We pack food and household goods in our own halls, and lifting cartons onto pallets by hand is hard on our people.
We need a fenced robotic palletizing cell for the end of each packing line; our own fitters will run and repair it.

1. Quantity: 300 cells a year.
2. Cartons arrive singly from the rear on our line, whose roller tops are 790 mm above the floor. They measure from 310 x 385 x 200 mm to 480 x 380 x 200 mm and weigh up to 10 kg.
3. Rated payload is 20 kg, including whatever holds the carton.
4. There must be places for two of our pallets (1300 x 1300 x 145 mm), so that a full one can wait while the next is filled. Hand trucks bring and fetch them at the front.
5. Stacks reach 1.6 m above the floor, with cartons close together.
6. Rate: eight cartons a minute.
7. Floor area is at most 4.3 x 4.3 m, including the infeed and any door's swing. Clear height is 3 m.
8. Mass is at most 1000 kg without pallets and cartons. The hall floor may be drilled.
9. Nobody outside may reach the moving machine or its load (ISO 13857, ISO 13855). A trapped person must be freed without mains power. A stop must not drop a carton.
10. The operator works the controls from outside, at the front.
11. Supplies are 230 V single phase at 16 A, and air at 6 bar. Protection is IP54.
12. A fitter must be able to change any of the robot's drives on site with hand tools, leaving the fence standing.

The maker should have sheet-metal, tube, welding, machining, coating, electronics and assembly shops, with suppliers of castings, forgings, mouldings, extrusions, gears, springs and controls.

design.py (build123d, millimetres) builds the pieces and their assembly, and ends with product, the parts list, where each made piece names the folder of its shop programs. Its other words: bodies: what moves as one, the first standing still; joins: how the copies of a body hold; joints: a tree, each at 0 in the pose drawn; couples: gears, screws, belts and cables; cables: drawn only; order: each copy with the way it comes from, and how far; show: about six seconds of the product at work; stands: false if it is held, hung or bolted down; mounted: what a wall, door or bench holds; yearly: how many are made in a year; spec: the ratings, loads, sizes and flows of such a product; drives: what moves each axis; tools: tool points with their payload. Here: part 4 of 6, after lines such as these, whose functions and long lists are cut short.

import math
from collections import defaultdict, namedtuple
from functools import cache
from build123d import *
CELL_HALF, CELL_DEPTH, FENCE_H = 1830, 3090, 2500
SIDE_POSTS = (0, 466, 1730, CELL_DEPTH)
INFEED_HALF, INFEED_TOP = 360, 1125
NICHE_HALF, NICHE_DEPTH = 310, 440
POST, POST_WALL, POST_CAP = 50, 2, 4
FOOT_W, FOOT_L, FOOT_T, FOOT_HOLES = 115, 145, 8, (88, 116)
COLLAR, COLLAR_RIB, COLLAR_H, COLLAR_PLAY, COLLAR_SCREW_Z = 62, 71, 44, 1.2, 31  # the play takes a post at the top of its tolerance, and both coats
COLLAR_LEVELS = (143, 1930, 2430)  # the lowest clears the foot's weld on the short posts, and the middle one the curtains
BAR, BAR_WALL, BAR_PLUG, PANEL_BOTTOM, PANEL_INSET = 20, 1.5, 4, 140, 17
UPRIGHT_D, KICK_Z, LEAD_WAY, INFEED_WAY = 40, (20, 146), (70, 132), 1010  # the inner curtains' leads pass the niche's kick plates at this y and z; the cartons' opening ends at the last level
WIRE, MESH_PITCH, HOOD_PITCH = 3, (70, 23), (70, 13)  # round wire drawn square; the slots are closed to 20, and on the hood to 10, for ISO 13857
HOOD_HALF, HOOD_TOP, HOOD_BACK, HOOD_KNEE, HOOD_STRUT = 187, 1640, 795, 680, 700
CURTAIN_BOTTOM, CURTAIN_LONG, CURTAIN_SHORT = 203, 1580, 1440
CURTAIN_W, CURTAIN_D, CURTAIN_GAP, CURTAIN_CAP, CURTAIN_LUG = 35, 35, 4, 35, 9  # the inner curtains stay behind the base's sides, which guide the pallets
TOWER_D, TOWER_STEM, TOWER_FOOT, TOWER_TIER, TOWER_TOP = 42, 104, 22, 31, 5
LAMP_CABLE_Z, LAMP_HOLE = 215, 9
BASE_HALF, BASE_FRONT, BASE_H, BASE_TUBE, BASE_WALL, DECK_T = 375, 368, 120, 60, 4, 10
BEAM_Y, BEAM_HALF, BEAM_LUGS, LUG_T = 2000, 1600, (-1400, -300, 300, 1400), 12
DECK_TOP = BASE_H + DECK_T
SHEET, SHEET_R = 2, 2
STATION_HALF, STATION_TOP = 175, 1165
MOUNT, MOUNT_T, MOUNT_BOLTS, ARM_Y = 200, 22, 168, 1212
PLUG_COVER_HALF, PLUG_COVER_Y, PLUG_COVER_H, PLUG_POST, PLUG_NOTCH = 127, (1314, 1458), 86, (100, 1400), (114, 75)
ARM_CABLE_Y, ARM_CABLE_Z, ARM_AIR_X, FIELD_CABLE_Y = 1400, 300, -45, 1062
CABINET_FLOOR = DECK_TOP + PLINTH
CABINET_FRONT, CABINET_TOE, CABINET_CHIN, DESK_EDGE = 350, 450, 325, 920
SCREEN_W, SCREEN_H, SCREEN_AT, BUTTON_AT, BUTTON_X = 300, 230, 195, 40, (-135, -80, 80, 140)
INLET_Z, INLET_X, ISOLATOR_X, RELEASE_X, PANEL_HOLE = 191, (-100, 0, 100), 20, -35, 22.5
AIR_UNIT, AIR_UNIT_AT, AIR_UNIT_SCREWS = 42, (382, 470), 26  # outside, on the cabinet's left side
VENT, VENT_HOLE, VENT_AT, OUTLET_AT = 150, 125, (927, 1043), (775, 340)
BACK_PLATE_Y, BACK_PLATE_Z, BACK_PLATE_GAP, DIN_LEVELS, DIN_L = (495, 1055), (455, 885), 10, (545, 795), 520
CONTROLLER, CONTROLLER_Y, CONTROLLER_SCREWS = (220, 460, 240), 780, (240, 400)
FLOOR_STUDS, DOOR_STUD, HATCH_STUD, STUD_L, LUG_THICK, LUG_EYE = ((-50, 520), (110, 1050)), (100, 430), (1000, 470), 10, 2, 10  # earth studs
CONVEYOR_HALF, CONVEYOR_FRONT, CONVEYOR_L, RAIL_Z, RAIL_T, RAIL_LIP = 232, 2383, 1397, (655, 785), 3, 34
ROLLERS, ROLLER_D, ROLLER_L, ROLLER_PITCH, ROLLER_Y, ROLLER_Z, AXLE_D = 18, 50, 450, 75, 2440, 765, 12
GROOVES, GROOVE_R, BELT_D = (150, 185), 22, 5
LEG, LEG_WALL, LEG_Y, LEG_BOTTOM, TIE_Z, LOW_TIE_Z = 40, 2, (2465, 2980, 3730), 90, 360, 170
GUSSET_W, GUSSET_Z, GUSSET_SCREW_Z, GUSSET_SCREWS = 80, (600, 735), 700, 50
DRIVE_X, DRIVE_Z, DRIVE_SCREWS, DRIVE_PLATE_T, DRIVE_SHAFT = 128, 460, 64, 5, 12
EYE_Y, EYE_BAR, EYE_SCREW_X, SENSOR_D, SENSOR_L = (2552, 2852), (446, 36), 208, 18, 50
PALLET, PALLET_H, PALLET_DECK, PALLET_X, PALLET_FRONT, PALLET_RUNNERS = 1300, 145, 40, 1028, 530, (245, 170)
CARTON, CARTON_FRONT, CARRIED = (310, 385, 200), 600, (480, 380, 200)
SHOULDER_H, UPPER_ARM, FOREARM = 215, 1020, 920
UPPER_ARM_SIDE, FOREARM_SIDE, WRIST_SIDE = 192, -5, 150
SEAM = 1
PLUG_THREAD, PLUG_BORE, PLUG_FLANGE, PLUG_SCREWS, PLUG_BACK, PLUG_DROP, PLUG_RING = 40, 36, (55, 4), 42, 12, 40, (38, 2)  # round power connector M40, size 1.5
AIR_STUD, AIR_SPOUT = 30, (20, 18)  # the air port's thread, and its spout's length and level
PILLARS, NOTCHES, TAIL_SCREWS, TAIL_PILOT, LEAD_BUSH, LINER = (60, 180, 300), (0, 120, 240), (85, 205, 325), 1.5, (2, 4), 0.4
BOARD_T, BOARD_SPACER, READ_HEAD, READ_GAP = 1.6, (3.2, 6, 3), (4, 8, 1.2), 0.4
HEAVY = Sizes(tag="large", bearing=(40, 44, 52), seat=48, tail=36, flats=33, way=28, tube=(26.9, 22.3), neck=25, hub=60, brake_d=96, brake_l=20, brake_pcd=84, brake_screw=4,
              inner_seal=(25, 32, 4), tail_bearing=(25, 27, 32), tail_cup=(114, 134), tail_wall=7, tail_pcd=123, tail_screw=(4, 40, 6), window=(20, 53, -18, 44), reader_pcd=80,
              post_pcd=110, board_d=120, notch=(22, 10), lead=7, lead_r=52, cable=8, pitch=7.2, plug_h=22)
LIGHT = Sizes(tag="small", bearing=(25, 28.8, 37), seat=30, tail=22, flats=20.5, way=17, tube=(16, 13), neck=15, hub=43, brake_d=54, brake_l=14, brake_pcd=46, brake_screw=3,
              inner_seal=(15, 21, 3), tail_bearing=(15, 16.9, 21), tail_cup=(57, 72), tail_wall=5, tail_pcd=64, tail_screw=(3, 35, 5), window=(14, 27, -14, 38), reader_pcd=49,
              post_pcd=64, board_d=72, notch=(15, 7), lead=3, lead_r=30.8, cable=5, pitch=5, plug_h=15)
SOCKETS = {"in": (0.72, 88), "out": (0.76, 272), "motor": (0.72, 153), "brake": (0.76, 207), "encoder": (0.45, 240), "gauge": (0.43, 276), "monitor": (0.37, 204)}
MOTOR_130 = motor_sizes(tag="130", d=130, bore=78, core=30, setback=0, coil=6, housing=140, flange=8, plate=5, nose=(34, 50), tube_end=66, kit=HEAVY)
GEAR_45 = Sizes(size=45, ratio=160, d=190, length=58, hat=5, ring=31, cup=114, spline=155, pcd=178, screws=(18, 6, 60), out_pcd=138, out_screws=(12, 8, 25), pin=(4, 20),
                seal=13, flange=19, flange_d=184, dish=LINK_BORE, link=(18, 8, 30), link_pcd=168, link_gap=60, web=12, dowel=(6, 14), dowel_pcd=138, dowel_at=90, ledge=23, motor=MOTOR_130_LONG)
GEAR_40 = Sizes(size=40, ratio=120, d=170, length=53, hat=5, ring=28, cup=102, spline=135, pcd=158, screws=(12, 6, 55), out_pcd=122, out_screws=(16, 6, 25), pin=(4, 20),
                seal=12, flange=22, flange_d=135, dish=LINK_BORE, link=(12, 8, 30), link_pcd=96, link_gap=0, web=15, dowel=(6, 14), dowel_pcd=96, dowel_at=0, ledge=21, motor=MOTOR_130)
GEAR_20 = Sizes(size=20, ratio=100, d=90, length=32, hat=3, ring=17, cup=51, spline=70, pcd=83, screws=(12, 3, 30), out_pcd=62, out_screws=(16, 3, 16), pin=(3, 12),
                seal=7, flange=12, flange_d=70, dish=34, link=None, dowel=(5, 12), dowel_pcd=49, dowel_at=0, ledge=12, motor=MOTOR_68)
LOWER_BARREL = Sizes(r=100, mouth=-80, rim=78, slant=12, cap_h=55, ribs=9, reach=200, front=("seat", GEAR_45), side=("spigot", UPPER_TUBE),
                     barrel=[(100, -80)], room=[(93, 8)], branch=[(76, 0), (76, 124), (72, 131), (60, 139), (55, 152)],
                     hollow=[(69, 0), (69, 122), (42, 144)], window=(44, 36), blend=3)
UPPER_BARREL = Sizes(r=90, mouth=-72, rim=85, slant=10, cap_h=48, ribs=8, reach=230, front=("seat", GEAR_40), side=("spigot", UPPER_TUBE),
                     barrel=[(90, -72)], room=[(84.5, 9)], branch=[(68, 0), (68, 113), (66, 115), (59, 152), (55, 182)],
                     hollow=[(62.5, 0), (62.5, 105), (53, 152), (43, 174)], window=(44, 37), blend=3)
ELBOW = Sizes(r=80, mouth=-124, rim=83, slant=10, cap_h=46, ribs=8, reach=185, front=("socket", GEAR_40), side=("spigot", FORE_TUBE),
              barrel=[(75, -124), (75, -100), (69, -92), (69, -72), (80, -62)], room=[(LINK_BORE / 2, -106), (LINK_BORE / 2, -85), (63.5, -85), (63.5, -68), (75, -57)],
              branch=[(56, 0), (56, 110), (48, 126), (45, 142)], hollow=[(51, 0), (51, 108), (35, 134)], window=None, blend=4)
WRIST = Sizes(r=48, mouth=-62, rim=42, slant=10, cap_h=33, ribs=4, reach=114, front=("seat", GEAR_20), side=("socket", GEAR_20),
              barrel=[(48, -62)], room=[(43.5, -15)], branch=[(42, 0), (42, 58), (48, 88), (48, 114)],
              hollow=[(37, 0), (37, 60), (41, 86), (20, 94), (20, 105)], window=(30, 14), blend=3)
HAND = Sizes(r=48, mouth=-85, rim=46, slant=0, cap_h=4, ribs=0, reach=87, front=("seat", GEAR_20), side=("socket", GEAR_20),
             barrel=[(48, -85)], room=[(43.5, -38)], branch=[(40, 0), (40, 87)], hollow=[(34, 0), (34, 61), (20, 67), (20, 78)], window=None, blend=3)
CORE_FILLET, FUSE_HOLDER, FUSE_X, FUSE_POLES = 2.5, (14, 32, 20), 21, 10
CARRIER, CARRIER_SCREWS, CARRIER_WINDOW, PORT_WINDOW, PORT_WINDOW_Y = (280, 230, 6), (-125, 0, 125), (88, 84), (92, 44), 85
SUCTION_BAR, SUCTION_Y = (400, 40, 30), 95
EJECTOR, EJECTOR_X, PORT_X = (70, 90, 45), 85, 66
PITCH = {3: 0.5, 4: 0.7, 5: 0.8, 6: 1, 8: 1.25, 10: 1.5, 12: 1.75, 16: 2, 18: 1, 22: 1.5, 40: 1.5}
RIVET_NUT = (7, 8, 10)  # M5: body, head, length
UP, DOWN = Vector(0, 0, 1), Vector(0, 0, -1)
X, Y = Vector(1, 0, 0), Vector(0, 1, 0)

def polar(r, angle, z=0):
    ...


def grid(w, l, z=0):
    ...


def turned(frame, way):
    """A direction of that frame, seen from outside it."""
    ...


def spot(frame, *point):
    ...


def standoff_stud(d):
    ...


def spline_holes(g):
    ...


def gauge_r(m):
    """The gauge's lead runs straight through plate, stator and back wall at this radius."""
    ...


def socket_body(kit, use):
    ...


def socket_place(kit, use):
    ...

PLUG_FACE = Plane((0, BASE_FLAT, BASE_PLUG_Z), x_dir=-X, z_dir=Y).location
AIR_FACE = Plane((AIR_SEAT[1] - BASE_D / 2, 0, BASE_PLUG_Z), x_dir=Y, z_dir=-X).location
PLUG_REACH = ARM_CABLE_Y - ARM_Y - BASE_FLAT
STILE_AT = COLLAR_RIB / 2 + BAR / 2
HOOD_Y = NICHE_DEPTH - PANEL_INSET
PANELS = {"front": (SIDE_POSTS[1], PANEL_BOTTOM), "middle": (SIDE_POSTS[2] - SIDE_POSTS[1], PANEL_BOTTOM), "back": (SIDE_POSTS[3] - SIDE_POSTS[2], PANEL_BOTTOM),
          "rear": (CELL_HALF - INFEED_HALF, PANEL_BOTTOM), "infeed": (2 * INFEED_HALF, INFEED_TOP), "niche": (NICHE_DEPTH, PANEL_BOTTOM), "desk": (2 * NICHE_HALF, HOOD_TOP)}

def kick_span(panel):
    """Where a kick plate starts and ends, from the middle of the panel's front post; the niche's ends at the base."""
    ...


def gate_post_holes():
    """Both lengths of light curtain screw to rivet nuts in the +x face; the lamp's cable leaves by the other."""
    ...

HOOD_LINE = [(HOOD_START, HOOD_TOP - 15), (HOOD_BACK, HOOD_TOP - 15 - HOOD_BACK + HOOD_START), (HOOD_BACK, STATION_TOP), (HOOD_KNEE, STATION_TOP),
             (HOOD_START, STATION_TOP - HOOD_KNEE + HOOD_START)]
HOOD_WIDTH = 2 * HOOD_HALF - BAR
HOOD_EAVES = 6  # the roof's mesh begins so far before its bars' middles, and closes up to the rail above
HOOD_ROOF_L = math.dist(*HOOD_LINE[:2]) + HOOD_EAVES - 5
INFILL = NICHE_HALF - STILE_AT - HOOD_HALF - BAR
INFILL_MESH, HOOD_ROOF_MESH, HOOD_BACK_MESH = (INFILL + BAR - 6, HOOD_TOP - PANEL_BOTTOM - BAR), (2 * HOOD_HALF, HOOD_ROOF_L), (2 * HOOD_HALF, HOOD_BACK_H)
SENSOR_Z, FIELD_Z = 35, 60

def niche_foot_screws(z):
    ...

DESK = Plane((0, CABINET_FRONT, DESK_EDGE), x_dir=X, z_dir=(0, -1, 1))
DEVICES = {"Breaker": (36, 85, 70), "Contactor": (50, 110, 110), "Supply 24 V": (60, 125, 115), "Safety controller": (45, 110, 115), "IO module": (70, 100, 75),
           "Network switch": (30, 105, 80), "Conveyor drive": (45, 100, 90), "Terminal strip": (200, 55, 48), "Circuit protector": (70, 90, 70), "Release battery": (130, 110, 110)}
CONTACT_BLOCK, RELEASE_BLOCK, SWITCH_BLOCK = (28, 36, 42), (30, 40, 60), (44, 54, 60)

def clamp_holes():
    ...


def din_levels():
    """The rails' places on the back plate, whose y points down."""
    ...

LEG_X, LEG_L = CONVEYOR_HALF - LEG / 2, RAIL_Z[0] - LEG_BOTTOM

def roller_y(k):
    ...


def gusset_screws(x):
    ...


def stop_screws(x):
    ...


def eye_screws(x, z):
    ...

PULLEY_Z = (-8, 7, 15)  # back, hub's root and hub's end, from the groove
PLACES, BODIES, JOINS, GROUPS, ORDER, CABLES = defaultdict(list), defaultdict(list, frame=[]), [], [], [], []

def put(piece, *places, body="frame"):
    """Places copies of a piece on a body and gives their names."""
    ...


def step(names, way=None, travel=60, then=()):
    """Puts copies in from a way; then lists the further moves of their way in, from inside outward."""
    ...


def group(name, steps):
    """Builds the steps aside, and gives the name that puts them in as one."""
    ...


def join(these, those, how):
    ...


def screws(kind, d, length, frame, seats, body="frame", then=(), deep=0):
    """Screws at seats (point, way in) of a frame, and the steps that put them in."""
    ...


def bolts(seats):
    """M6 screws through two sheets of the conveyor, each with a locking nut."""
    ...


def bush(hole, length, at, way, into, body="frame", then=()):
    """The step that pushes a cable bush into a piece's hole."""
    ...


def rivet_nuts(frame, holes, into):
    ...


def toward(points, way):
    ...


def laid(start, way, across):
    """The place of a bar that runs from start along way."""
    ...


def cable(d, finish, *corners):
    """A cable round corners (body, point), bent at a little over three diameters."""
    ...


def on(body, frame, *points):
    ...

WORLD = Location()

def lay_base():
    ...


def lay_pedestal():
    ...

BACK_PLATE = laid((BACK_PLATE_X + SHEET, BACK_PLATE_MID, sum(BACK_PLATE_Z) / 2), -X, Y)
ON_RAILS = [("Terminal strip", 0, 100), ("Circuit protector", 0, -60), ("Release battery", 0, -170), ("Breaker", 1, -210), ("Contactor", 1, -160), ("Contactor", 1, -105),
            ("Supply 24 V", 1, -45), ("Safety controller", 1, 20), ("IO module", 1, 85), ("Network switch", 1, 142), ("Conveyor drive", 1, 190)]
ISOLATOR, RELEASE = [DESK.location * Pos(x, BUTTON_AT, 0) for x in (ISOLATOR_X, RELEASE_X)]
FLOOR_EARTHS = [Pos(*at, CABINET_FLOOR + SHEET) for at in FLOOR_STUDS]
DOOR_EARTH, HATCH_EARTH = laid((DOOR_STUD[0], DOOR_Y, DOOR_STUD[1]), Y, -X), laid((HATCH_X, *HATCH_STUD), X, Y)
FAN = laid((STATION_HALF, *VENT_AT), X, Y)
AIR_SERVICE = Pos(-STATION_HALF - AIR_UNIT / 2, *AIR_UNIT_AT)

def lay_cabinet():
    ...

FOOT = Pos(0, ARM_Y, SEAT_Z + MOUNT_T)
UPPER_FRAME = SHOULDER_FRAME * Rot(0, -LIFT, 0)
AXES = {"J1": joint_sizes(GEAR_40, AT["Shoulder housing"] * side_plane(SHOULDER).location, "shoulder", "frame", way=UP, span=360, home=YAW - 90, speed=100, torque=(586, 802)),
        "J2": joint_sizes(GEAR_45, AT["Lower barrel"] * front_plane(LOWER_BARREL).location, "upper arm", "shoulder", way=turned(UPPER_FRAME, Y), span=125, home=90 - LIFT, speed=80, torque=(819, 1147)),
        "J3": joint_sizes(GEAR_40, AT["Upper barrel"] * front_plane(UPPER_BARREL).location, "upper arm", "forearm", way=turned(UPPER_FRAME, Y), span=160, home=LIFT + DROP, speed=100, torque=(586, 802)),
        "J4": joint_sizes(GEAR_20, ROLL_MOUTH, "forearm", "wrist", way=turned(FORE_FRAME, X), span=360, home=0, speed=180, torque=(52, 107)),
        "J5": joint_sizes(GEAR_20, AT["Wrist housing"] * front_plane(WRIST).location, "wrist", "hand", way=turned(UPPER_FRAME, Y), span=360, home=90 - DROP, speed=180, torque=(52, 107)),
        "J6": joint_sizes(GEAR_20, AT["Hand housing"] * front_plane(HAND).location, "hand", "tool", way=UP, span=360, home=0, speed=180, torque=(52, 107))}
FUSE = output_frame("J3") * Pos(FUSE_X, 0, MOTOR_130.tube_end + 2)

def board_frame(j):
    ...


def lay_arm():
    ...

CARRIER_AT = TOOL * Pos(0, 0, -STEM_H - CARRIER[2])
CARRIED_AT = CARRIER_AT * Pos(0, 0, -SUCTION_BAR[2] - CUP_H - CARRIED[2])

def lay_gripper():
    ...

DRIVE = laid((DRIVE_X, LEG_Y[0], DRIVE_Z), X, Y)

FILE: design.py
def lay_conveyor():
    rails = put("Conveyor left rail", WORLD), put("Conveyor right rail", WORLD)
    steps, belts = [step(rails[0])], []
    for k in range(ROLLERS):
        at = laid((0, roller_y(k), ROLLER_Z), X, Y)
        steps.append(step(put("Roller", at, body=f"roller {k + 1}") + put("Roller axle", at), X, 20))
        if k:
            belts += put("Roller belt", laid((GROOVES[k % 2], roller_y(k - 1), ROLLER_Z), X, Y))
    # The belts are endless, and are slipped over the rollers as these go in
    steps += [*[{"put": [belt], "in_place": "wound"} for belt in belts], step(rails[1], X, 20), step(put("Stop plate", WORLD), -Y)]
    for side in (-1, 1):
        steps += bolts(toward(stop_screws(side * (CONVEYOR_HALF + RAIL_T)), -side * X))
    for y in EYE_Y:
        at = Pos(0, y, RAIL_Z[0] - RAIL_T)
        eye = group(f"sensor {y}", [step(put("Sensor bar", at)), step(put("Carton sensor", at * Pos(0, 0, RAIL_T)), UP), step(put("Sensor nut", at * Rot(180, 0, 0)), DOWN)])
        steps.append(step(eye, DOWN))
    steps += bolts([(p, UP) for side in (-1, 1) for p in eye_screws(side * EYE_SCREW_X, RAIL_Z[0] - RAIL_T)])
    for k, y in enumerate(LEG_Y):
        legs, tie = put("Leg", *[Pos(x, y, LEG_BOTTOM) for x in (-LEG_X, LEG_X)]), put("Leg tie", *[laid((LEG / 2 - LEG_X, y, z), X, Y) for z in (TIE_Z, LOW_TIE_Z)])
        gussets = [put("Gusset", laid((side * CONVEYOR_HALF, y, GUSSET_SCREW_Z), side * X, side * Y)) for side in (-1, 1)]
        feet = put("Levelling foot", *[Pos(x, y, 0) for x in (-LEG_X, LEG_X)])
        join(tie, legs, "weld")
        trestle = [step(legs[:1]), step(tie, X), step(legs[1:], X), step(gussets[0], -X), step(gussets[1], X)]
        for leg, gusset, foot in zip(legs, gussets, feet):
            join([leg], gusset, "weld")
            join([leg], [foot], "press")
        if not k:
            plate = put("Motor plate", DRIVE)
            join(plate, tie[:1], "weld")
            trestle.append(step(plate, UP))
        ORDER.append(step(group(f"trestle {k + 1}", [*trestle, step(feet, DOWN, 40)]), UP))
    ORDER.append(step(group("roller bed", steps), UP, 120))
    for side in (-1, 1):
        ORDER.extend(bolts(toward(gusset_screws(side * (CONVEYOR_HALF + RAIL_T)), -side * X)))
    pulley = DRIVE * Pos(0, 0, GROOVES[0] - DRIVE_X)
    rise = Vector(0, ROLLER_Y - LEG_Y[0], ROLLER_Z - DRIVE_Z)
    ORDER.extend([step(put("Gear motor", DRIVE) + put("Gear motor shaft", DRIVE, body="pulley"), -X, 50), *screws("Button", 5, 14, DRIVE, toward(grid(DRIVE_SCREWS, DRIVE_SCREWS, DRIVE_PLATE_T), DOWN)),
                  step(put("Pulley", pulley, body="pulley"), X, 26.5, [-Y * 120]), *screws("Set", 4, 8, pulley, [(Vector(DRIVE_SHAFT / 2 + 7, 0, sum(PULLEY_Z[1:]) / 2), -X)], "pulley"),
                  {"put": put("Drive belt", laid(pulley.position, X, rise)), "in_place": "wound"}])


# ---------------------------------------------------------------- fence
def lay_post(x, y, tube="Post", turn=0, cap="Post cap"):
    floor = DECK_TOP * (tube == "Short post")
    at = Pos(x, y, 0) * Rot(0, 0, turn)
    foot, post, top = put("Post foot", Pos(x, y, floor)), put(tube, at * Pos(0, 0, floor + FOOT_T)), put(cap, at * Pos(0, 0, FENCE_H - POST_CAP))
    collars = put("Collar", *[Pos(x, y, z) for z in COLLAR_LEVELS])
    join(post, foot, "weld")
    join(post, top, "press")
    way = X * math.copysign(1, x) if y < CELL_DEPTH or abs(x) == CELL_HALF else Y
    grubs = [(way * (POST / 2 + 10) + UP.cross(way) * PANEL_INSET + UP * (z + COLLAR_SCREW_Z), -way) for z in COLLAR_LEVELS]
    steps, last = [step(foot), step(post, UP)], []
    if tube == "Gate post":
        steps.append(rivet_nuts(at * Pos(0, 0, FOOT_T), gate_post_holes()[:-1], post))
        last = [bush(LAMP_HOLE, POST_WALL, spot(at, -POST / 2, 0, LAMP_CABLE_Z), turned(at, -X), post)]
    ORDER.append(step(group(f"post {foot[0].split('-')[1]}", [*steps, *[step([name], UP, FENCE_H - z) for name, z in zip(collars, COLLAR_LEVELS)],
                                                           *screws("Set", 5, 10, Pos(x, y, 0), grubs), step(top, UP, 30), *last]), UP))


def lay_hood(stiles, rail):
    """The frames beside the cabinet and the hood over its desk, welded into the niche's back panel."""
    steps, roofs, backs = [], [], []
    for side, stile in zip((1, -1), stiles):
        x = side * HOOD_HALF
        post, sill = put("Hood post", Pos(x, HOOD_Y, PANEL_BOTTOM)), put("Infill rail", laid((x + side * BAR / 2, HOOD_Y, PANEL_BOTTOM + BAR / 2), side * X, UP))
        infill = put("Infill mesh", laid((side * (HOOD_HALF + (INFILL + BAR) / 2) - INFILL_MESH[0] / 2, HOOD_Y - BAR / 2, PANEL_BOTTOM + BAR / 2), -Y, X))
        bars = []
        for k, piece in enumerate(("Hood roof bar", "Hood back bar", "Hood sill", "Hood brace")):
            a, b = [Vector(x, *p) for p in HOOD_LINE[k:k + 2]]
            bars += put(piece, laid(a, b - a, X.cross(b - a)))
        strut = put("Hood strut", laid((x, HOOD_STRUT, STATION_TOP + BAR / 2), UP, -Y))
        mesh = put("Hood side mesh", laid((x + side * BAR / 2 - WIRE * (side < 0), *HOOD_LINE[-1]), X, Y))
        for these, those in ((post, rail + sill + [bars[0], bars[3]]), (sill, [stile]), (strut, [bars[0], bars[2]]), (bars[1:2], [bars[0], bars[2]]), (bars[2:3], bars[3:]),
                             (mesh, bars + strut + post), (infill, post + sill + [stile])):
            join(these, those, "weld")
        steps += [step(post, Y), step(sill, Y), *[step([bar], side * X) for bar in bars], step(strut, side * X), step(infill, -Y), step(mesh, side * X, 10, [Y * 500])]
        roofs, backs = roofs + bars[:1], backs + bars[1:2]
    ties = put("Hood tie", *[laid((-HOOD_WIDTH / 2, HOOD_BACK, z), X, Y) for z in (STATION_TOP + 12, HOOD_LINE[1][1] - 8)])
    slope = Vector(0, 1, -1).normalized()
    roof = put("Hood roof mesh", laid(Vector(HOOD_HALF, *HOOD_LINE[0]) - slope * HOOD_EAVES + Vector(0, 1, 1).normalized() * BAR / 2, (0, 1, 1), -X) * Pos(0, -HOOD_ROOF_L, 0))
    back = put("Hood back mesh", laid((HOOD_HALF, HOOD_BACK + BAR / 2, STATION_TOP + 12), Y, -X))
    join(ties, backs, "weld")
    join(roof, roofs, "weld")
    join(back, ties + backs, "weld")
    return [*steps, step(ties, Y), step(roof, Y), step(back, Y)]


def lay_kick_plate(kind, at, back, rail):
    """The steps that weld it below a panel; back tells that the panel runs from the rear to the front."""
    (start, end), span, face = kick_span(kind), PANELS[kind][0], turned(at, -Y)

    def along(x):
        return span - x if back else x

    plate = put(f"Kick plate {kind}", at * Pos(along((start + end) / 2), -(BAR + SHEET) / 2, KICK_Z[0]) * Rot(0, 0, 180 * back))
    join(plate, rail, "weld")
    steps = [step(plate, face)]
    if kind == "niche":
        steps.append(bush(LAMP_HOLE, SHEET, spot(at, along(LEAD_WAY[0]), -BAR / 2 - SHEET, LEAD_WAY[1]), face, plate))
    return steps


def lay_panel(kind, a, b):
    """A panel from post a to post b, set in toward its left."""
    span, bottom = PANELS[kind]
    at = laid((*a, 0), UP, Vector(*b) - Vector(*a)) * Pos(0, PANEL_INSET, 0)
    stiles = put("Stile", at * Pos(STILE_AT, 0, PANEL_BOTTOM), at * Pos(span - STILE_AT, 0, PANEL_BOTTOM) * Rot(0, 0, 180))
    rails = put(f"Rail {kind}", *[at * laid((STILE_AT + BAR / 2, 0, z), X, Y) for z in (bottom + BAR / 2, FENCE_H - BAR / 2)])
    upright = put("Upright" if bottom == PANEL_BOTTOM else f"Upright {kind}", at * Pos(span / 2, (UPRIGHT_D - BAR) / 2, bottom + BAR))
    cap = put("Upright cap", at * Pos(span / 2, UPRIGHT_D / 2, FENCE_H - BAR))
    join(cap, upright, "weld")
    mesh = put(f"Mesh {kind}", at * laid((STILE_AT, -BAR / 2, bottom + BAR / 2), -Y, X))
    join(rails, stiles + upright, "weld")  # the frame by MAG, the mesh by spot welds
    join(mesh, rails + stiles + upright, "weld")
    face = turned(at, -Y)
    steps = [step(stiles[:1]), step(rails, face), step(upright, face), step(cap, UP), step(stiles[1:], face), step(mesh, face)]
    if kind == "infeed":
        plate = put("Infeed plate", at * Pos(span / 2, -BAR / 2, 0))
        join(plate, rails[:1] + stiles, "weld")
        steps.append(step(plate, face))
    elif bottom == PANEL_BOTTOM:
        steps += lay_kick_plate(kind, at, a[1] > b[1], rails[:1])
    if kind == "desk":
        steps += lay_hood(stiles, rails[:1])
    plugs = put("Stile plug", *[at * Pos(x, 0, FENCE_H) for x in (STILE_AT, span - STILE_AT)])
    for stile, plug in zip(stiles, plugs):
        join([stile], [plug], "press")
    panel = group(f"panel {len(PLACES['Stile']) // 2}", [*steps, step(plugs, UP, 20)])
    ORDER.append(step(panel, UP, FENCE_H) if kind in ("desk", "niche") else step(panel, face, 80))
    for z in COLLAR_LEVELS:
        heads = [(Vector(x, 0, z + COLLAR_SCREW_Z), way) for x, way in ((COLLAR_RIB / 2 + BAR_WALL, -X), (span - COLLAR_RIB / 2 - BAR_WALL, X))]
        ORDER.extend(screws("Button", 5, 10, at, heads, then=[face * (60 if kind == "desk" and z < bottom else -60)], deep=BAR))


def curtain_frame(x, side):
    return Pos(x, 0, CURTAIN_BOTTOM) * Rot(0, 0, 90 - 90 * side) * Pos(POST / 2 + CURTAIN_GAP + CURTAIN_D / 2, 0, 0)


CURTAINS = [(-CELL_HALF, 1, "long"), (-NICHE_HALF, -1, "long"), (NICHE_HALF, 1, "short"), (CELL_HALF, -1, "short")]


def lay_fence():
    for x, side, _ in CURTAINS:
        lay_post(x, 0, "Gate post", 90 - 90 * side, "Lamp post cap" if x == NICHE_HALF else "Post cap")
    for side in (-1, 1):
        for y in SIDE_POSTS[1:]:
            lay_post(side * CELL_HALF, y)
        lay_post(side * INFEED_HALF, CELL_DEPTH)
        lay_post(side * NICHE_HALF, NICHE_DEPTH, "Short post")
    ORDER.extend(screws("Hex", 8, 16, WORLD, toward(niche_foot_screws(DECK_TOP + FOOT_T), DOWN)))
    lay_panel("desk", (NICHE_HALF, NICHE_DEPTH), (-NICHE_HALF, NICHE_DEPTH))
    runs = [*[(kind, (CELL_HALF, a), (CELL_HALF, b)) for kind, a, b in zip(("front", "middle", "back"), SIDE_POSTS, SIDE_POSTS[1:])],
            ("rear", (CELL_HALF, CELL_DEPTH), (INFEED_HALF, CELL_DEPTH)), ("niche", (NICHE_HALF, 0), (NICHE_HALF, NICHE_DEPTH))]
    for kind, a, b in runs:
        lay_panel(kind, a, b)
        lay_panel(kind, (-b[0], b[1]), (-a[0], a[1]))
    lay_panel("infeed", (INFEED_HALF, CELL_DEPTH), (-INFEED_HALF, CELL_DEPTH))
    for x, side, size in CURTAINS:
        at, length = curtain_frame(x, side), CURTAIN_LONG if size == "long" else CURTAIN_SHORT
        bar = at * Pos(0, 0, CURTAIN_CAP)
        parts = put(f"Curtain {size}", bar) + put(f"Curtain window {size}", bar) + put("Curtain cap", bar * Rot(180, 0, 0), at * Pos(0, 0, length - CURTAIN_CAP))
        lugs = [Vector(4 - CURTAIN_GAP - CURTAIN_D / 2, 0, z) for z in (-CURTAIN_LUG, length + CURTAIN_LUG)]
        ORDER.extend([step(parts, side * X), *screws("Button", 5, 12, at, toward(lugs, -X))])
    tower = put("Tower stem", Pos(NICHE_HALF, 0, FENCE_H))
    for k, piece in enumerate(("Green lens", "Amber lens", "Red lens", "Tower top")):
        tower += put(piece, Pos(NICHE_HALF, 0, FENCE_H + TOWER_STEM + TOWER_FOOT + k * TOWER_TIER))
    ORDER.append(step(tower, UP, 20))


def lay_loads():
    """The pallets lie loose on the floor, pushed home along the base's sides against their stops."""
    pallets = put("Pallet", *[Pos(x, PALLET_FRONT + PALLET / 2, 0) for x in (-PALLET_X, PALLET_X)])
    w, l, _ = CARTON
    cartons = put("Carton", *[Pos(-PALLET_X + (i - 1.5) * (w + 2), CARTON_FRONT + l / 2 + j * (l + 2), PALLET_H) for i in range(4) for j in range(3)])
    join(cartons, pallets[:1], "rests")
    ORDER.extend([step(pallets, -Y, 1900), step(cartons, UP, 220), step(put("Carried carton", CARRIED_AT, body="tool"), DOWN)])


for lay in (lay_base, lay_pedestal, lay_cabinet, lay_arm, lay_gripper, lay_conveyor, lay_fence, lay_loads):
    lay()


# ================================================================ cables and hoses
POWER, SIGNAL, AIR, EARTH = "black rubber", "grey plastic", "blue plastic", "#8fb030 plastic"
AIR_TUBE, FIELD_LEAD, CONTROL_WIRE, MAINS_WIRE, ARM_CABLE = 6, 5, 3, 6, 14


def tube_lane(j, use=None):
    """Where a lead lies in the output tube: the harness across from its socket, the air tube beside it."""
    kit = j.gear.motor.kit
    r = (kit.tube[1] - (kit.cable if use else AIR_TUBE)) / 2 - LINER - kit.tube[1] / 50
    return polar(r, SOCKETS[use][1] + 180) if use else polar(r, 215 if j.upward == "out" else 145)


def socket_top(kit, use):
    return socket_place(kit, use).position + UP * socket_body(kit, use)[2]


def socket_exit(kit, use, corner):
    """Where a lead leaves the angled hood of a power plug, and the corner over the board that it runs to."""
    at, (w, l, h) = socket_place(kit, use), socket_body(kit, use)
    way = spot(at.inverse(), corner.X, corner.Y, BOARD_T)
    start = spot(at, way / max(abs(way.X) * 2 / w, abs(way.Y) * 2 / l) + UP * (h - kit.cable / 2))
    return [start, Vector(corner.X, corner.Y, start.Z)]


def behind_board(j, *points):
    return on(j.housing, board_frame(j), *points)


def tube_end(j, use, beyond):
    """A point of a lane, beyond the output flange's face."""
    return j.output, spot(board_frame(j), tube_lane(j, use) + UP * (j.gear.motor.board + BOARD_T - j.gear.length - j.gear.flange - beyond))


def over_board(j, use, corner):
    """From a socket, or from nothing for the air tube, to a corner over the board."""
    return socket_exit(j.gear.motor.kit, use, corner) if use else [corner + UP * (3.1 * AIR_TUBE + 4)]


def through_tube(j, use):
    return behind_board(j, *over_board(j, use, tube_lane(j, use)))

def through_notch(j, use, level=None, beyond=0):
    """Over the board, past its edge to the window at that level of the housing, and beyond."""
    side = math.copysign(j.gear.motor.kit.notch[0] / 4 - 0.4, (1 if j.upward == "out" else -1) * (1 if use else -1))
    edge = Vector(j.notch_r, side)
    low = [] if level is None else [edge + UP * (level - j.board_level)]
    return behind_board(j, *over_board(j, use, edge), *low, *([low[0] + X * beyond] if beyond else []))


def wire_joint(j):
    """The leads of a joint's motor, brake, two encoders and torque gauge."""
    m, kit = j.gear.motor, j.gear.motor.kit
    rim, first, second = kit.board_d / 2 - kit.notch[1], NOTCHES[1], NOTCHES[2]

    def lead(d, use, *points):
        end = socket_top(kit, use)
        top = end.Z + 3.1 * d
        cable(d, SIGNAL, *behind_board(j, *points, (points[-1].X, points[-1].Y, top), (end.X, end.Y, top), end))

    def at(r, angle, z):
        return polar(r, angle, m.board + BOARD_T - z)

    bend = at(rim + 1.7 * kit.lead, first - 4, m.reader + 8)
    cable(kit.lead, POWER, *behind_board(j, at(kit.lead_r, first, m.core_back), at(kit.lead_r, first, m.back - 4), bend, *socket_exit(kit, "motor", bend)[::-1]))
    lead(1.5, "brake", at(kit.brake_d / 2, second - 6, m.back - kit.brake_l / 2), at(rim + 5, second - 6, m.back - kit.brake_l / 2), at(rim + 4, second - 6, m.reader + 2))
    for use, angle in (("encoder", second + 6), ("monitor", second - 3)):
        lead(1.2, use, at(kit.reader_pcd / 2 + 3.5, angle, m.reader + BOARD_T / 2), at(rim + 4, angle, m.reader + BOARD_T / 2))
    lead(1.2, "gauge", at(gauge_r(m), second, j.gear.hat / 2 - 0.4))


def wire_arm():
    j1, j2, j3, j4, j5, j6 = AXES.values()
    for j, upward, notch_r in zip(AXES.values(), ("in", "in", "out", "out", "out", "out"), (44, 72, 72, 0, 33, 33)):
        m, seat = j.gear.motor, j.gear.length - SEAM
        j.upward, j.notch_r = upward, notch_r
        j.board_level = seat - m.board - BOARD_T + {j2: LOWER_BARREL.mouth, j3: UPPER_BARREL.mouth, j5: WRIST.mouth, j6: HAND.mouth}.get(j, 0)
        wire_joint(j)

    def runs(use_in, use_out):
        """The harness from board to board; with no sockets, the stretches of the air tube."""
        lane = tube_end(j1, use_in, 0)[1]
        plug = spot(FOOT * PLUG_FACE, 0, 0, -PLUG_BACK) if use_in else spot(FOOT * AIR_FACE, 0, 0, -AIR_STUD)
        bend = tube_end(j3, use_out, -ELBOW.mouth - GEAR_40.flange)
        entry = socket_top(LIGHT, "in") if use_in else tube_lane(j4)
        # Two slack turns in the forearm let J4 be drawn out until its plugs are free
        coil = [polar(28, 90 * k + (90 if use_in else 270), 440 - 40 * k) for k in range(9)]
        down_forearm = behind_board(j4, Vector(coil[0].X, coil[0].Y) / 3 + UP * 520, *coil, Vector(entry.X, entry.Y, 70), entry)
        dish, top = GEAR_40.length + GEAR_40.flange - MOTOR_130.tube_end - 2, FUSE_HOLDER[2]
        middle = dish - ELBOW.mouth - GEAR_40.flange
        loop = [(x, FUSE_POLES, z) for x, z in ((-52, middle - 25), (-52, middle + 15), (0, middle + 15), (0, top))]
        return [[("frame", plug), ("frame", Vector(lane.X, lane.Y, plug.Z)), *through_tube(j1, use_in)[::-1]],
                [*through_notch(j1, use_out), tube_end(j2, use_in, 3), *through_tube(j2, use_in)[::-1]],
                [*through_notch(j2, use_out, LOWER_BARREL.window[1] + 8, 36), *on("upper arm", UPPER_FRAME, *[(x, UPPER_ARM_SIDE + 12, 0) for x in (180, UPPER_ARM - 260)]),
                 *through_notch(j3, use_in, UPPER_BARREL.window[1] + 9, 50)[::-1]],
                *([[*through_tube(j3, use_out), tube_end(j3, use_out, 25), *on("forearm", FUSE, *loop)],
                   [*on("forearm", FUSE, (0, -FUSE_POLES, top), (0, -FUSE_POLES, middle)), *down_forearm]] if use_in else [[*through_tube(j3, None), bend, *down_forearm]]),
                [*(through_tube(j4, use_out) if use_out else []), tube_end(j4, use_out, 6), *through_notch(j5, use_in, WRIST.window[1], 24)[::-1]],
                [*through_tube(j5, use_out), tube_end(j5, use_out, 0), *through_notch(j6, use_in, 0)[::-1]],
                [*through_tube(j6, use_out), tube_end(j6, use_out, 10),
                 *on("tool", CARRIER_AT, *[(x, 4 if use_in else -4, z) for x, z in ((0, -26), (EJECTOR_X + 70, -26), (EJECTOR_X + 70, 30), (EJECTOR_X + EJECTOR[0] / 2, 30))])]]

    for run, kit in zip(runs("in", "out"), [HEAVY] * 4 + [LIGHT] * 4):
        cable(kit.cable, POWER, *run)
    rear, spout = CONTROLLER_Y + CONTROLLER[1] / 2, spot(FOOT * AIR_FACE, AIR_SPOUT[0], 0, AIR_SPOUT[1])
    cable(ARM_CABLE, POWER, (3.5, rear, ARM_CABLE_Z), (3.5, ARM_CABLE_Y, ARM_CABLE_Z), tuple(spot(FOOT * PLUG_FACE, 0, -PLUG_DROP, PLUG_REACH)))
    outlet, inlet, aisle = spot(AIR_SERVICE, -AIR_UNIT / 2, 0, 0), Vector(INLET_X[0], CABINET_TOE, INLET_Z), -CONTROLLER[0] / 2 - 30
    cable(8, AIR, tuple(outlet), tuple(outlet - X * 28), (outlet.X - 28, outlet.Y, INLET_Z), (inlet.X, outlet.Y, INLET_Z), tuple(inlet - Y * 5))
    cable(AIR_TUBE, AIR, tuple(inlet + Y * 5), tuple(inlet + Y * 35), (aisle, inlet.Y + 75, INLET_Z), (aisle, rear + 30, INLET_Z), (-60, rear + 30, ARM_CABLE_Z), (-7, rear + 30, ARM_CABLE_Z),
          (-7, ARM_Y, ARM_CABLE_Z), (ARM_AIR_X, ARM_CABLE_Y, ARM_CABLE_Z), (ARM_AIR_X, ARM_CABLE_Y, spout.Z), (ARM_AIR_X, PLUG_COVER_Y[0] - 6, spout.Z), tuple(spout + Y * 38), tuple(spout))
    cable(AIR_TUBE, AIR, *[corner for run in runs(None, None) for corner in run])
    # The valve block sends drive air to the ejector, and takes its vacuum back past the check valve, the vacuum switch and the blow-off valve to both bars
    inner, top = EJECTOR_X - EJECTOR[0] / 2, CARRIER[2] + EJECTOR[2]
    for d, finish, y in ((AIR_TUBE, AIR, 30), (10, POWER, -30)):
        cable(d, finish, *on("tool", CARRIER_AT, (inner, y, 32), (-inner, y, 32)))
    for side in (-1, 1):
        cable(8, POWER, *on("tool", CARRIER_AT, (PORT_X, side * 25, top), (PORT_X, side * 25, top + 26), (side * PORT_X, side * SUCTION_Y, top + 26), (side * PORT_X, side * SUCTION_Y, 12)))


def device_place(name, copy=0):
    return [(x, din_levels()[rail]) for other, rail, x in ON_RAILS if other == name][copy]


def terminal(name, dx, end, copy=0):
    """A point on a unit's upper (-1) or lower (1) end, in line with a slot of the duct."""
    x, y = device_place(name, copy)
    return tuple(spot(BACK_PLATE, 20 * round((x + dx) / 20), y + end * DEVICES[name][1] / 2, 27))


def wire_cabinet():
    duct_z, strip = sum(BACK_PLATE_Z) / 2, "Terminal strip"

    def ducted(d, finish, a, b):
        cable(d, finish, a, (*a[:2], duct_z), (*b[:2], duct_z), b)

    def pole(x, behind=0):
        return tuple(spot(ISOLATOR, x, 0, -SHEET - SWITCH_BLOCK[2] - behind))

    def lug(face, above=0):
        return tuple(spot(face, 0, -LUG_EYE, LUG_THICK + 9 + above))

    inlet, breaker, riser = Vector(INLET_X[1], CABINET_TOE + 14, INLET_Z), terminal("Breaker", 5, -1), pole(-12, 110)
    cable(MAINS_WIRE, POWER, tuple(inlet + X * 4), (inlet.X + 4, riser[1], INLET_Z), riser, pole(-12))
    cable(MAINS_WIRE, POWER, pole(12), pole(12, 45), (70, 500, 905), (*breaker[:2], 905), breaker)
    cable(4, EARTH, tuple(inlet - X * 5), tuple(inlet + Vector(-5, 18, 0)), (*lug(FLOOR_EARTHS[0])[:2], INLET_Z), lug(FLOOR_EARTHS[0]))
    ducted(MAINS_WIRE, POWER, terminal("Breaker", 5, 1), terminal(strip, -80, -1))
    ducted(MAINS_WIRE, POWER, terminal("Breaker", -5, 1), terminal("Supply 24 V", -15, 1))
    ducted(4, EARTH, terminal("Supply 24 V", 25, 1), terminal(strip, -40, -1))
    lid = CABINET_FLOOR + SHEET + CONTROLLER[2]
    # The motors' 48 V and the two safe lines go from the controller through both contactors, and back to its socket for the arm
    poles = [[Vector(terminal("Contactor", dx, end, copy)) - X * 35 for end in (1, -1)] for copy, dx in ((0, -20), (1, 15))]
    for low, _ in poles:
        cable(HEAVY.cable, POWER, tuple(low), tuple(low + DOWN * 27), (40, low.Y, low.Z - 27), (40, low.Y, lid))
    (_, a), (_, b) = poles
    cable(HEAVY.cable, POWER, tuple(a), tuple(a + UP * 27), tuple(b + UP * 27), tuple(b))
    for copy, dx in ((0, 20), (1, 5)):
        ducted(CONTROL_WIRE, SIGNAL, terminal("Safety controller", -20, 1), terminal("Contactor", dx, 1, copy))
    ducted(MAINS_WIRE, POWER, terminal("Supply 24 V", 5, 1), terminal("Circuit protector", 0, -1))
    ducted(MAINS_WIRE, SIGNAL, terminal("Circuit protector", 20, -1), terminal(strip, -60, -1))
    # The conveyor's 24 V goes through both contactors too
    ducted(FIELD_LEAD, POWER, terminal("Circuit protector", -20, -1), terminal("Contactor", 0, 1))
    a, b = terminal("Contactor", 0, -1), terminal("Contactor", -15, -1, 1)
    cable(FIELD_LEAD, POWER, a, (*a[:2], a[2] + 18), (*b[:2], b[2] + 18), b)
    ducted(FIELD_LEAD, POWER, terminal("Contactor", -15, 1, 1), terminal("Conveyor drive", -10, 1))
    ducted(FIELD_LEAD, POWER, terminal("Conveyor drive", 10, 1), terminal(strip, 60, -1))
    # The release switch, its battery and the contactors' coils meet at the terminals
    a, b = spot(RELEASE, 0, 0, -100), terminal(strip, 20, -1)
    cable(MAINS_WIRE, SIGNAL, tuple(spot(RELEASE, 0, 0, -SHEET - RELEASE_BLOCK[2])), tuple(a), (a.X, a.Y, duct_z), (b[0], a.Y + 30, duct_z), (*b[:2], duct_z), b)
    ducted(FIELD_LEAD, POWER, terminal("Release battery", 10, -1), b)
    ducted(CONTROL_WIRE, SIGNAL, terminal("Release battery", 50, -1), terminal(strip, -60, -1))
    for copy, dx in ((0, 20), (1, 5)):
        ducted(CONTROL_WIRE, SIGNAL, terminal("Contactor", dx, 1, copy), b)
    ducted(CONTROL_WIRE, SIGNAL, terminal("Network switch", 0, 1), terminal(strip, 0, -1))
    for name, dx, to in (("Safety controller", 20, -20), ("IO module", 15, 40), ("Network switch", 0, 80), ("Conveyor drive", -10, 40)):
        ducted(CONTROL_WIRE, SIGNAL, terminal(name, dx, 1), terminal(strip, to, -1))
    for d, finish, dx in ((MAINS_WIRE, POWER, -80), (FIELD_LEAD, SIGNAL, -60), (FIELD_LEAD, SIGNAL, 0)):
        a = terminal(strip, dx, 1)
        cable(d, finish, a, (*a[:2], lid + 45), (60, a[1], lid + 45), (60, a[1], lid))
    a, b = terminal(strip, -40, 1), lug(FLOOR_EARTHS[1])
    cable(4, EARTH, a, (*a[:2], lid + 20), (a[0], b[1], CABINET_FLOOR + 80), lug(FLOOR_EARTHS[1], 29), b)
    b = lug(HATCH_EARTH, 60)  # each strap hangs in a loop, so that its panel can open
    cable(4, EARTH, lug(HATCH_EARTH), b, (b[0], 760, lid + 20), (-30, 960, lid + 30), (*a[:2], lid + 30), a)
    b = lug(DOOR_EARTH, 40)
    cable(4, EARTH, ("door", Vector(lug(DOOR_EARTH))), ("door", Vector(b)), (60, 430, 330), (60, 480, 440), (*a[:2], lid + 70), a)
    for name, dx in (("IO module", -15), ("Safety controller", 0)):
        ducted(CONTROL_WIRE, SIGNAL, terminal("Network switch", 0, 1), terminal(name, dx, 1))
    for x, (name, dx) in zip(BUTTON_X, (("Safety controller", -20), ("IO module", -25), ("Safety controller", 0), ("IO module", -5))):
        a, b = terminal(name, dx, -1), DESK.location * Pos(x, BUTTON_AT, 0)
        cable(CONTROL_WIRE, SIGNAL, tuple(spot(b, 0, 0, -SHEET - CONTACT_BLOCK[2])), tuple(spot(b, 0, 0, -70)), (*a[:2], 915), a)
    a, b = terminal("Network switch", 0, -1), DESK.location * Pos(60, SCREEN_AT, 0)
    cable(FIELD_LEAD, SIGNAL, tuple(spot(b, 0, 0, -42)), tuple(spot(b, 0, 0, -100)), (*a[:2], 930), a)
    a, b = terminal("Circuit protector", 0, 1), DESK.location * Pos(20, SCREEN_AT, 0)
    cable(FIELD_LEAD, SIGNAL, tuple(spot(b, 0, 0, -42)), tuple(spot(b, 0, 0, -100)), (10, a[1], 900), (10, a[1], a[2] - 25), (*a[:2], a[2] - 25), a)
    a, b = terminal("IO module", 15, -1), spot(FAN, 0, -VENT_HOLE / 2 + 0.5, -40)
    cable(CONTROL_WIRE, SIGNAL, tuple(b), (b.X, b.Y, 945), (*a[:2], 945), a)


def wire_field():
    """Sensors, light curtains, tower light and conveyor, each with its own lead from the terminals."""
    beam, rear, floor = BEAM_Y + BASE_H / 2, BEAM_Y + BASE_H, FIELD_LEAD / 2

    def under_deck(k):
        a, p = terminal("Terminal strip", 20 * min(k, 4), 1), polar(7.5 * bool(k), 60 * k)
        return [a, (*a[:2], 450), (60 + p.X, FIELD_CABLE_Y + p.Y, 420), (p.X, FIELD_CABLE_Y + p.Y, 230), (p.X, FIELD_CABLE_Y + p.Y, FIELD_Z - p.Y)], p.X, FIELD_Z - p.Y

    def through_gland(k):
        a, p = terminal("Terminal strip", -20, 1), polar(3.5, 120 * k)
        x, z = INLET_X[2] + p.X, INLET_Z + p.Y
        return [a, (*a[:2], 440), (x, 510, 440), (x, 510, z), (x, 400, z)]

    for k, side in enumerate((-1, 1)):
        start, x, z = under_deck(2 + 3 * k)
        cable(FIELD_LEAD, SIGNAL, *start, (x, beam + 25, z), (side * PALLET_X, beam + 25, SENSOR_Z), (side * PALLET_X, BEAM_Y + SENSOR_L, SENSOR_Z))
        start, x, z = under_deck(3 + 3 * k)
        lane, cap = side * (CELL_HALF - 41), curtain_frame(side * CELL_HALF, -side).position
        cable(FIELD_LEAD, POWER, *start, (x, rear + 18, z), (lane, rear + 18, z), (lane, rear - 100, PANEL_BOTTOM + 10), (lane, 80, PANEL_BOTTOM + 10), (cap.X, 0, PANEL_BOTTOM + 10), tuple(cap))
        lane, cap = side * (NICHE_HALF - 34), curtain_frame(side * NICHE_HALF, side).position
        cable(FIELD_LEAD, POWER, *through_gland(k), (lane, 340, PANEL_BOTTOM + 10), (lane, 130, PANEL_BOTTOM + 10), (lane, *LEAD_WAY), (cap.X, *LEAD_WAY),
              (cap.X, 0, LEAD_WAY[1]), tuple(cap))
    lane = NICHE_HALF - 44
    cable(4, POWER, *through_gland(2), (lane, 340, PANEL_BOTTOM + 10), (lane, 70, PANEL_BOTTOM + 10), (lane, 0, LAMP_CABLE_Z), (NICHE_HALF, 0, LAMP_CABLE_Z),
          (NICHE_HALF, 0, FENCE_H + TOWER_STEM + TOWER_FOOT))
    up_x, up_y, tail = LEG / 2 + 30 - LEG_X, LEG_Y[0] + LEG / 2 + 5, RAIL_Z[0] - SENSOR_L
    for k, y in zip((0, 1, 4), (None, *EYE_Y)):
        start, x, z = under_deck(k)
        x1 = up_x + 6 * min(k, 2)
        ends = [(DRIVE_X - 210, LEG_Y[0], DRIVE_Z), (DRIVE_X - 170, LEG_Y[0], DRIVE_Z)] if y is None else [(x1, y, tail - 25), (0, y, tail - 25), (0, y, tail)]
        cable(FIELD_LEAD, SIGNAL, *start, (x, rear + 30, z), (x, rear + 70, floor), (x1, up_y, floor), (x1, up_y, DRIVE_Z if y is None else tail - 25), *ends)


for wire in (wire_arm, wire_cabinet, wire_field):
    wire()

# ================================================================ pieces
STEEL, SHEET_STEEL, STAINLESS, ALLOY_STEEL, BEARING_STEEL = "mild steel S235", "steel DC01", "stainless steel 304", "alloy steel 42CrMo4", "bearing steel 100Cr6"
ALUMINIUM, HARD_ALUMINIUM, CAST_ALUMINIUM = "aluminium 6061-T6", "aluminium 7075-T6", "aluminium A356"
YELLOW, GREY, BLACK, WHITE = "#f0b400 paint", "#48484c paint", "#18181a paint", "#e6e6e9 paint"
CURTAIN, TOWER = "safety light curtain, type 4, resolution 14, response 0.02 s, 24 V 5 W", "tower light with three tiers, 24 V 3 W"
ARM_PLUG = "angled plug M40 with coupling nut and cable gland, IP67, 4 poles of 70 A and 4 of 20 A, 48 V"


def made(folder, material, finish):
    return {"folder": folder, "material": material, "finish": finish}


def bought(name, finish, material, grams, **more):
    return {"bought": name, "finish": finish, "material": material, "grams": grams, **more}


def mesh(w, h, pitch=MESH_PITCH):
    grams = w * h * (1 / pitch[0] + 1 / pitch[1]) * math.pi / 4 * WIRE**2 * 0.00785
    return bought(f"welded wire mesh {pitch[1]} x {pitch[0]} x {WIRE}, {w:.0f} x {h:.0f}", GREY, STEEL, round(grams))


def reducer(g):
    return f"strain wave reducer size {g.size}, {g.ratio}:1, with crossed roller bearing"


def male(d, z0, z1):
    return {"male": True, "d": d, "pitch": PITCH[d], "from": [0, 0, z0], "to": [0, 0, z1]}


def female(d, start, end):
    return {"male": False, "d": d, "pitch": PITCH[d], "from": list(start), "to": list(end)}


def tapped(holes):
    return [female(h.d, h.at, h.at + h.along * h.depth) for h in holes]


def standoff_threads(d, length):
    return [male(d, 0, -standoff_stud(d)), female(d, (0, 0, length), (0, 0, length - standoff_stud(d) - 0.5))]


PIECES = {
    "Stop beam": made("stop_beam", STEEL, BLACK),
    "Base side": made("base_side", STEEL, BLACK),
    "Base front": made("base_front", STEEL, BLACK),
    "Bearer": made("bearer", STEEL, BLACK),
    "Anchor lug": made("anchor_lug", STEEL, BLACK),
    "Pallet stop": made("pallet_stop", STEEL, BLACK),
    "Deck": made("deck", STEEL, BLACK),
    "Plinth": made("plinth", STEEL, BLACK),
    "Cable bush 25x4": bought("ribbed cable bush for a hole of 25, 4 long", "black rubber", "rubber EPDM", 1.0),
    "Cable bush 36x10": bought("ribbed cable bush for a hole of 36, 10 long", "black rubber", "rubber EPDM", 2.6),
    "Beam plug": bought("ribbed tube plug 120 x 120", "black plastic", "LDPE", 95),
    "Pallet sensor": bought("diffuse photo sensor M18 with steel collar, 24 V 0.7 W", "nickel", "brass", 60, threads=[male(18, 0, -50)]),
    "Sole plate": made("sole_plate", STEEL, BLACK),
    "Column": made("column", STEEL, BLACK),
    "Crown plate": made("crown_plate", STEEL, BLACK),
    "Seat shim": bought("steel levelling shim 13 x 40, picked in steps of 0.05", "steel", "spring steel", 9),
    "Seat plate": made("seat_plate", STEEL, "blackened steel"),
    "Pedestal cover": made("pedestal_cover", SHEET_STEEL, BLACK),
    "Cable bush 25x8": bought("ribbed cable bush for a hole of 25, 8 long", "black rubber", "rubber EPDM", 1.6),
    "Pedestal lid": made("pedestal_lid", SHEET_STEEL, BLACK),
    "Cable bush 36x24": bought("ribbed cable bush for a hole of 36, 24 long", "black rubber", "rubber EPDM", 5.2),
    "Cable bush 12x24": bought("ribbed cable bush for a hole of 12, 24 long", "black rubber", "rubber EPDM", 1.5),
    "Cabinet floor": made("cabinet_floor", SHEET_STEEL, WHITE),
    "Cabinet front": made("cabinet_front", SHEET_STEEL, WHITE),
    "Cabinet right side": made("cabinet_right_side", SHEET_STEEL, WHITE),
    "Cabinet left side": made("cabinet_left_side", SHEET_STEEL, WHITE),
    "Plate batten": made("plate_batten", STEEL, WHITE),
    "Door": made("door", SHEET_STEEL, WHITE),
    "Door stiffener": made("door_stiffener", STEEL, WHITE),
    "Door seal": bought("self-adhesive EPDM sponge strip 8 x 6, 1.7 m", "black rubber", "foam", 12),
    "Hinge pin half": bought("pin half of a weld-on lift-off hinge 60", WHITE, STEEL, 28),
    "Hinge eye half": bought("eye half of a weld-on lift-off hinge 60", WHITE, STEEL, 20),
    "Earth stud": {"bought": "STUD M5x10"},
    "Earth lug": bought("earth lug M5 with toothed lock washer", "nickel", "brass", 3),
    "Earth nut": {"bought": "ISO4032 M5"},
    "Rivet nut": bought("rivet nut M5 with small countersunk head", "zinc steel", STEEL, 2, threads=[female(5, (0, 0, 0), (0, 0, -RIVET_NUT[2]))]),
    "Lock plate": bought("quarter-turn cabinet lock with key and detent", "black plastic", "zinc", 70, threads=[male(22, 0, -14)]),
    "Lock handle": bought("quarter-turn cabinet lock with key and detent", "black plastic", "zinc", 60, threads=[female(5, (0, 0, -18.8), (0, 0, -6.8))]),
    "Ring nut": bought("lock nut M22 x 1.5", "nickel", "brass", 10, threads=[female(22, (0, 0, 0), (0, 0, -6))]),
    "Lock cam": bought("cranked cam for a quarter-turn lock", "zinc steel", STEEL, 18),
    "Grommet": bought("membrane cable grommet 40", "black rubber", "rubber EPDM", 5),
    "Stop button": bought("emergency stop button 22 mm", "red plastic", "PA6", 40, threads=[male(22, 0, -14)]),
    "Contact block": bought("contact block, two poles, 24 V 2 A", "dark grey plastic", "PA6", 45, threads=[female(22, (0, 0, 0), (0, 0, -13))]),
    "Start button": bought("push button 22 mm, green", "green plastic", "PA6", 20, threads=[male(22, 0, -14)]),
    "Reset button": bought("push button 22 mm, blue", "blue plastic", "PA6", 20, threads=[male(22, 0, -14)]),
    "Bay selector": bought("selector switch 22 mm", "black plastic", "PA6", 25, threads=[male(22, 0, -14)]),
    "Air inlet": bought("bulkhead air fitting M22", "nickel", "brass", 55, threads=[male(22, 0, -14)]),
    "Mains inlet": bought("mains inlet plug M22, 230 V 16 A, with earth", "grey plastic", "PA6", 30, threads=[male(22, 0, -14)]),
    "Cable gland": bought("cable gland M22 with strain relief", "grey plastic", "PA6", 14, threads=[male(22, 0, -14)]),
    "Isolator": bought("main switch handle 22 mm, lockable", "red plastic", "PA6", 35, threads=[male(22, 0, -14)]),
    "Isolator block": bought("main switch, two poles, 230 V 25 A", "dark grey plastic", "PA6", 130, threads=[female(22, (0, 0, 0), (0, 0, -13))]),
    "Release switch": bought("key switch 22 mm, two positions, holds its key when on", "nickel", "zinc", 60, threads=[male(22, 0, -14)]),
    "Release block": bought("contact block, three make and two positive-break poles, 48 V 3 A", "dark grey plastic", "PA6", 90, threads=[female(22, (0, 0, 0), (0, 0, -13))]),
    "Release battery": bought("sealed lead battery module 48 V 1.2 Ah with fuse 3 A and charger, 24 V 7 W", "grey plastic", "PC", 2700),
    "Arm controller": bought("six-axis motion controller with two-channel safe position, speed and stop-ramp limits over CANopen Safety, brake chopper and 48 V 60 A supply, 230 V 3100 W",
                             "dark grey paint", STEEL, 13000),
    "Back plate": made("back_plate", "galvanised steel DX51D", "zinc steel"),
    "Wiring duct": bought("slotted wiring duct 40 x 50", "grey plastic", "PVC", 170),
    "DIN rail": bought("top-hat rail EN 60715 35 x 7.5", "zinc steel", STEEL, 180),
    "Terminal strip": bought("terminal blocks 4 mm2 with earth terminals", "grey plastic", "PC", 380),
    "Circuit protector": bought("electronic circuit protector, 8 channels of 1 to 6 A, 24 V", "grey plastic", "PC", 200),
    "Air service unit": bought("air filter regulator with lockable shut-off and drain, 6 bar", "aluminium", "PC", 300),
    "Breaker": bought("circuit breaker C16, two poles, 230 V", "white plastic", "PC", 230),
    "Contactor": bought("safety contactor, four poles, 48 V DC 63 A, with mirror contact, coil 24 V 4 W", "grey plastic", "PC", 900),
    "Supply 24 V": bought("power supply 230 V to 24 V 10 A", "aluminium", "PC", 900),
    "Safety controller": bought("safety controller with restart interlock and timed outputs, 20 inputs, 4 outputs, 24 V 5 W", "yellow plastic", "PC", 300),
    "IO module": bought("I/O module, 16 inputs, 16 outputs, 24 V 3 W", "grey plastic", "PC", 220),
    "Network switch": bought("network switch, 5 ports, 24 V 2 W", "dark grey plastic", "PC", 150),
    "Conveyor drive": bought("brushless motor drive 24 V 5 A", "dark grey plastic", "PC", 250),
    "Touch screen": bought("panel PC with 12 inch touch screen, 24 V 25 W", "dark grey plastic", "PC-ABS", 2100),
    "Filter fan": bought("filter fan 150, 24 V 5 W", "light grey plastic", "ABS V0", 520),
    "Touch screen glass": bought("panel PC with 12 inch touch screen, 24 V 25 W", "#2f6fa8 plastic", "glass", 120),
    "Screen seal": bought("self-adhesive EPDM sponge gasket 296 x 226 x 3", "black rubber", "foam", 3),
    "Screen clamp": bought("hook-in screw clamp M4 for a panel PC", "zinc steel", "zinc", 14, threads=tapped(clamp_holes())),
    "Hatch": made("hatch", SHEET_STEEL, WHITE),
    "Outlet filter": bought("outlet filter 150", "light grey plastic", "ABS V0", 190),
    "Hatch seal": bought("self-adhesive EPDM sponge strip 8 x 6, 2.6 m", "black rubber", "foam", 19),
    "Hatch spacer": bought("spacer sleeve 5.3 x 10 x 4", "zinc steel", STEEL, 1.8),
    "Motor housing 40": made("motor_housing_40", ALUMINIUM, "aluminium"),
    "Stator 130": bought("frameless servo motor 130, 48 V 1500 W", "copper", "electrical steel M270-35A", 1750),
    "Bearing plate 130": made("bearing_plate_130", ALUMINIUM, "aluminium"),
    "Rotor shaft 130": made("rotor_shaft_130", ALLOY_STEEL, "steel"),
    "Rotor 130": bought("frameless servo motor 130, 48 V 1500 W", "nickel", STEEL, 620),
    "Bearing inner large": bought("ball bearing 6808-2RS C3", "steel", BEARING_STEEL, 14),
    "Bearing outer large": bought("ball bearing 6808-2RS C3", "steel", BEARING_STEEL, 19),
    "Bearing shim large": bought("ground shim ring for bearing 6808, picked in steps of 0.02", "steel", "spring steel", 2),
    "Inner seal large": bought("rotary lip seal 25 x 32 x 4", "black rubber", "rubber NBR", 2.5),
    "Wave generator 40": bought(reducer(GEAR_40), "steel", BEARING_STEEL, 620),
    "Flexspline 40": bought(reducer(GEAR_40), "steel", ALLOY_STEEL, 400),
    "Torque gauge 40": bought("foil strain gauge ring with amplifier for gear size 40, 5 V", "#b5651d plastic", "PET", 2),
    "Circular spline 40": bought(reducer(GEAR_40), "steel", "ductile iron", 1000, threads=tapped(spline_holes(GEAR_40))),
    "Output bearing outer 40": bought(reducer(GEAR_40), "steel", BEARING_STEEL, 1650),
    "Output bearing inner 40": bought(reducer(GEAR_40), "steel", BEARING_STEEL, 1000),
    "Output flange 40": made("output_flange_40", HARD_ALUMINIUM, "aluminium"),
    "Output tube 130": made("output_tube_130", ALLOY_STEEL, "steel"),
    "Brake large": bought("spring-applied brake 8 N m, 48 V 18 W, hub with two flats", "zinc steel", STEEL, 720),
    "Brake disc large": bought("spring-applied brake 8 N m, 48 V 18 W, hub with two flats", "steel", STEEL, 110),
    "Motor code ring large": bought("magnetic code ring for the motor, large", "dark grey plastic", "stainless steel 430", 45),
    "Output code ring large": bought("magnetic code ring for the output, large", "dark grey plastic", "stainless steel 430", 22),
    "Tail housing large": made("tail_housing_large", ALUMINIUM, "aluminium"),
    "Tail bearing inner large": bought("ball bearing 6705-2RS", "steel", BEARING_STEEL, 3),
    "Tail bearing outer large": bought("ball bearing 6705-2RS", "steel", BEARING_STEEL, 4),
    "Encoder board large": bought("absolute encoder board, large, two separate read heads with BiSS Safety, each 5 V 0.1 W", "green plastic", "FR4", 18),
    "Board spacer": bought("spacer sleeve 3.2 x 6 x 3", "nickel", "brass", 0.5),
    "Heat pad": bought("insulating gap pad 14 x 40 x 3.5, 5 W/mK, self-adhesive", "grey rubber", "rubber silicone", 6),
    "Drive board large": made("drive_board_large", "FR4", "green plastic"),
    "Bus plug large": bought("keyed angled plug and socket, 48 V, 2 poles of 60 A at 7.2 pitch and 5 of 3 A", "black plastic", "PA6", 11),
    "Motor plug large": bought("keyed angled plug and socket, 48 V, 3 poles of 60 A at 7.2 pitch", "white plastic", "PA6", 12),
    "Signal plug": bought("keyed plug and socket, 4 poles, 1.5 pitch, 2 A", "white plastic", "PA6", 0.5),
    "Lead bush 5": bought("cable grommet 2 x 4 x 5", "black rubber", "rubber silicone", 0.1),
    "Shaft bush large": bought("rounded cable bush for a bore of 22.3", "white plastic", "PTFE", 1.2),
    "Lip seal 40": bought(f"rotary lip seal {GEAR_40.spline} x {GEAR_40.d} x {GEAR_40.seal}", "black rubber", "rubber NBR", 45),
    "Motor housing 45": made("motor_housing_45", ALUMINIUM, "aluminium"),
    "Stator 130 long": bought("frameless servo motor 130, long stack, 48 V 1500 W", "copper", "electrical steel M270-35A", 2500),
    "Rotor shaft 130 long": made("rotor_shaft_130_long", ALLOY_STEEL, "steel"),
    "Rotor 130 long": bought("frameless servo motor 130, long stack, 48 V 1500 W", "nickel", STEEL, 930),
    "Output tube 130 long": made("output_tube_130_long", ALLOY_STEEL, "steel"),
    "Wave generator 45": bought(reducer(GEAR_45), "steel", BEARING_STEEL, 900),
    "Flexspline 45": bought(reducer(GEAR_45), "steel", ALLOY_STEEL, 550),
    "Torque gauge 45": bought("foil strain gauge ring with amplifier for gear size 45, 5 V", "#b5651d plastic", "PET", 2),
    "Circular spline 45": bought(reducer(GEAR_45), "steel", "ductile iron", 1500, threads=tapped(spline_holes(GEAR_45))),
    "Output bearing outer 45": bought(reducer(GEAR_45), "steel", BEARING_STEEL, 2250),
    "Output bearing inner 45": bought(reducer(GEAR_45), "steel", BEARING_STEEL, 1500),
    "Output flange 45": made("output_flange_45", HARD_ALUMINIUM, "aluminium"),
    "Output hub 45": made("output_hub_45", HARD_ALUMINIUM, "aluminium"),

    "Lip seal 45": bought(f"rotary lip seal {GEAR_45.spline} x {GEAR_45.d} x {GEAR_45.seal}", "black rubber", "rubber NBR", 55),
    "Motor housing 20": made("motor_housing_20", ALUMINIUM, "aluminium"),
    "Stator 68": bought("frameless servo motor 68, 48 V 250 W", "copper", "electrical steel M270-35A", 250),
    "Bearing plate 68": made("bearing_plate_68", ALUMINIUM, "aluminium"),
    "Rotor shaft 68": made("rotor_shaft_68", ALLOY_STEEL, "steel"),
    "Rotor 68": bought("frameless servo motor 68, 48 V 250 W", "nickel", STEEL, 48),
    "Bearing inner small": bought("ball bearing 6805-2RS C3", "steel", BEARING_STEEL, 9),
    "Bearing outer small": bought("ball bearing 6805-2RS C3", "steel", BEARING_STEEL, 13),
    "Bearing shim small": bought("ground shim ring for bearing 6805, picked in steps of 0.02", "steel", "spring steel", 2),
    "Inner seal small": bought("rotary lip seal 15 x 21 x 3", "black rubber", "rubber NBR", 1),
    "Wave generator 20": bought(reducer(GEAR_20), "steel", BEARING_STEEL, 85),
    "Flexspline 20": bought(reducer(GEAR_20), "steel", ALLOY_STEEL, 62),
    "Torque gauge 20": bought("foil strain gauge ring with amplifier for gear size 20, 5 V", "#b5651d plastic", "PET", 2),
    "Circular spline 20": bought(reducer(GEAR_20), "steel", "ductile iron", 150, threads=tapped(spline_holes(GEAR_20))),
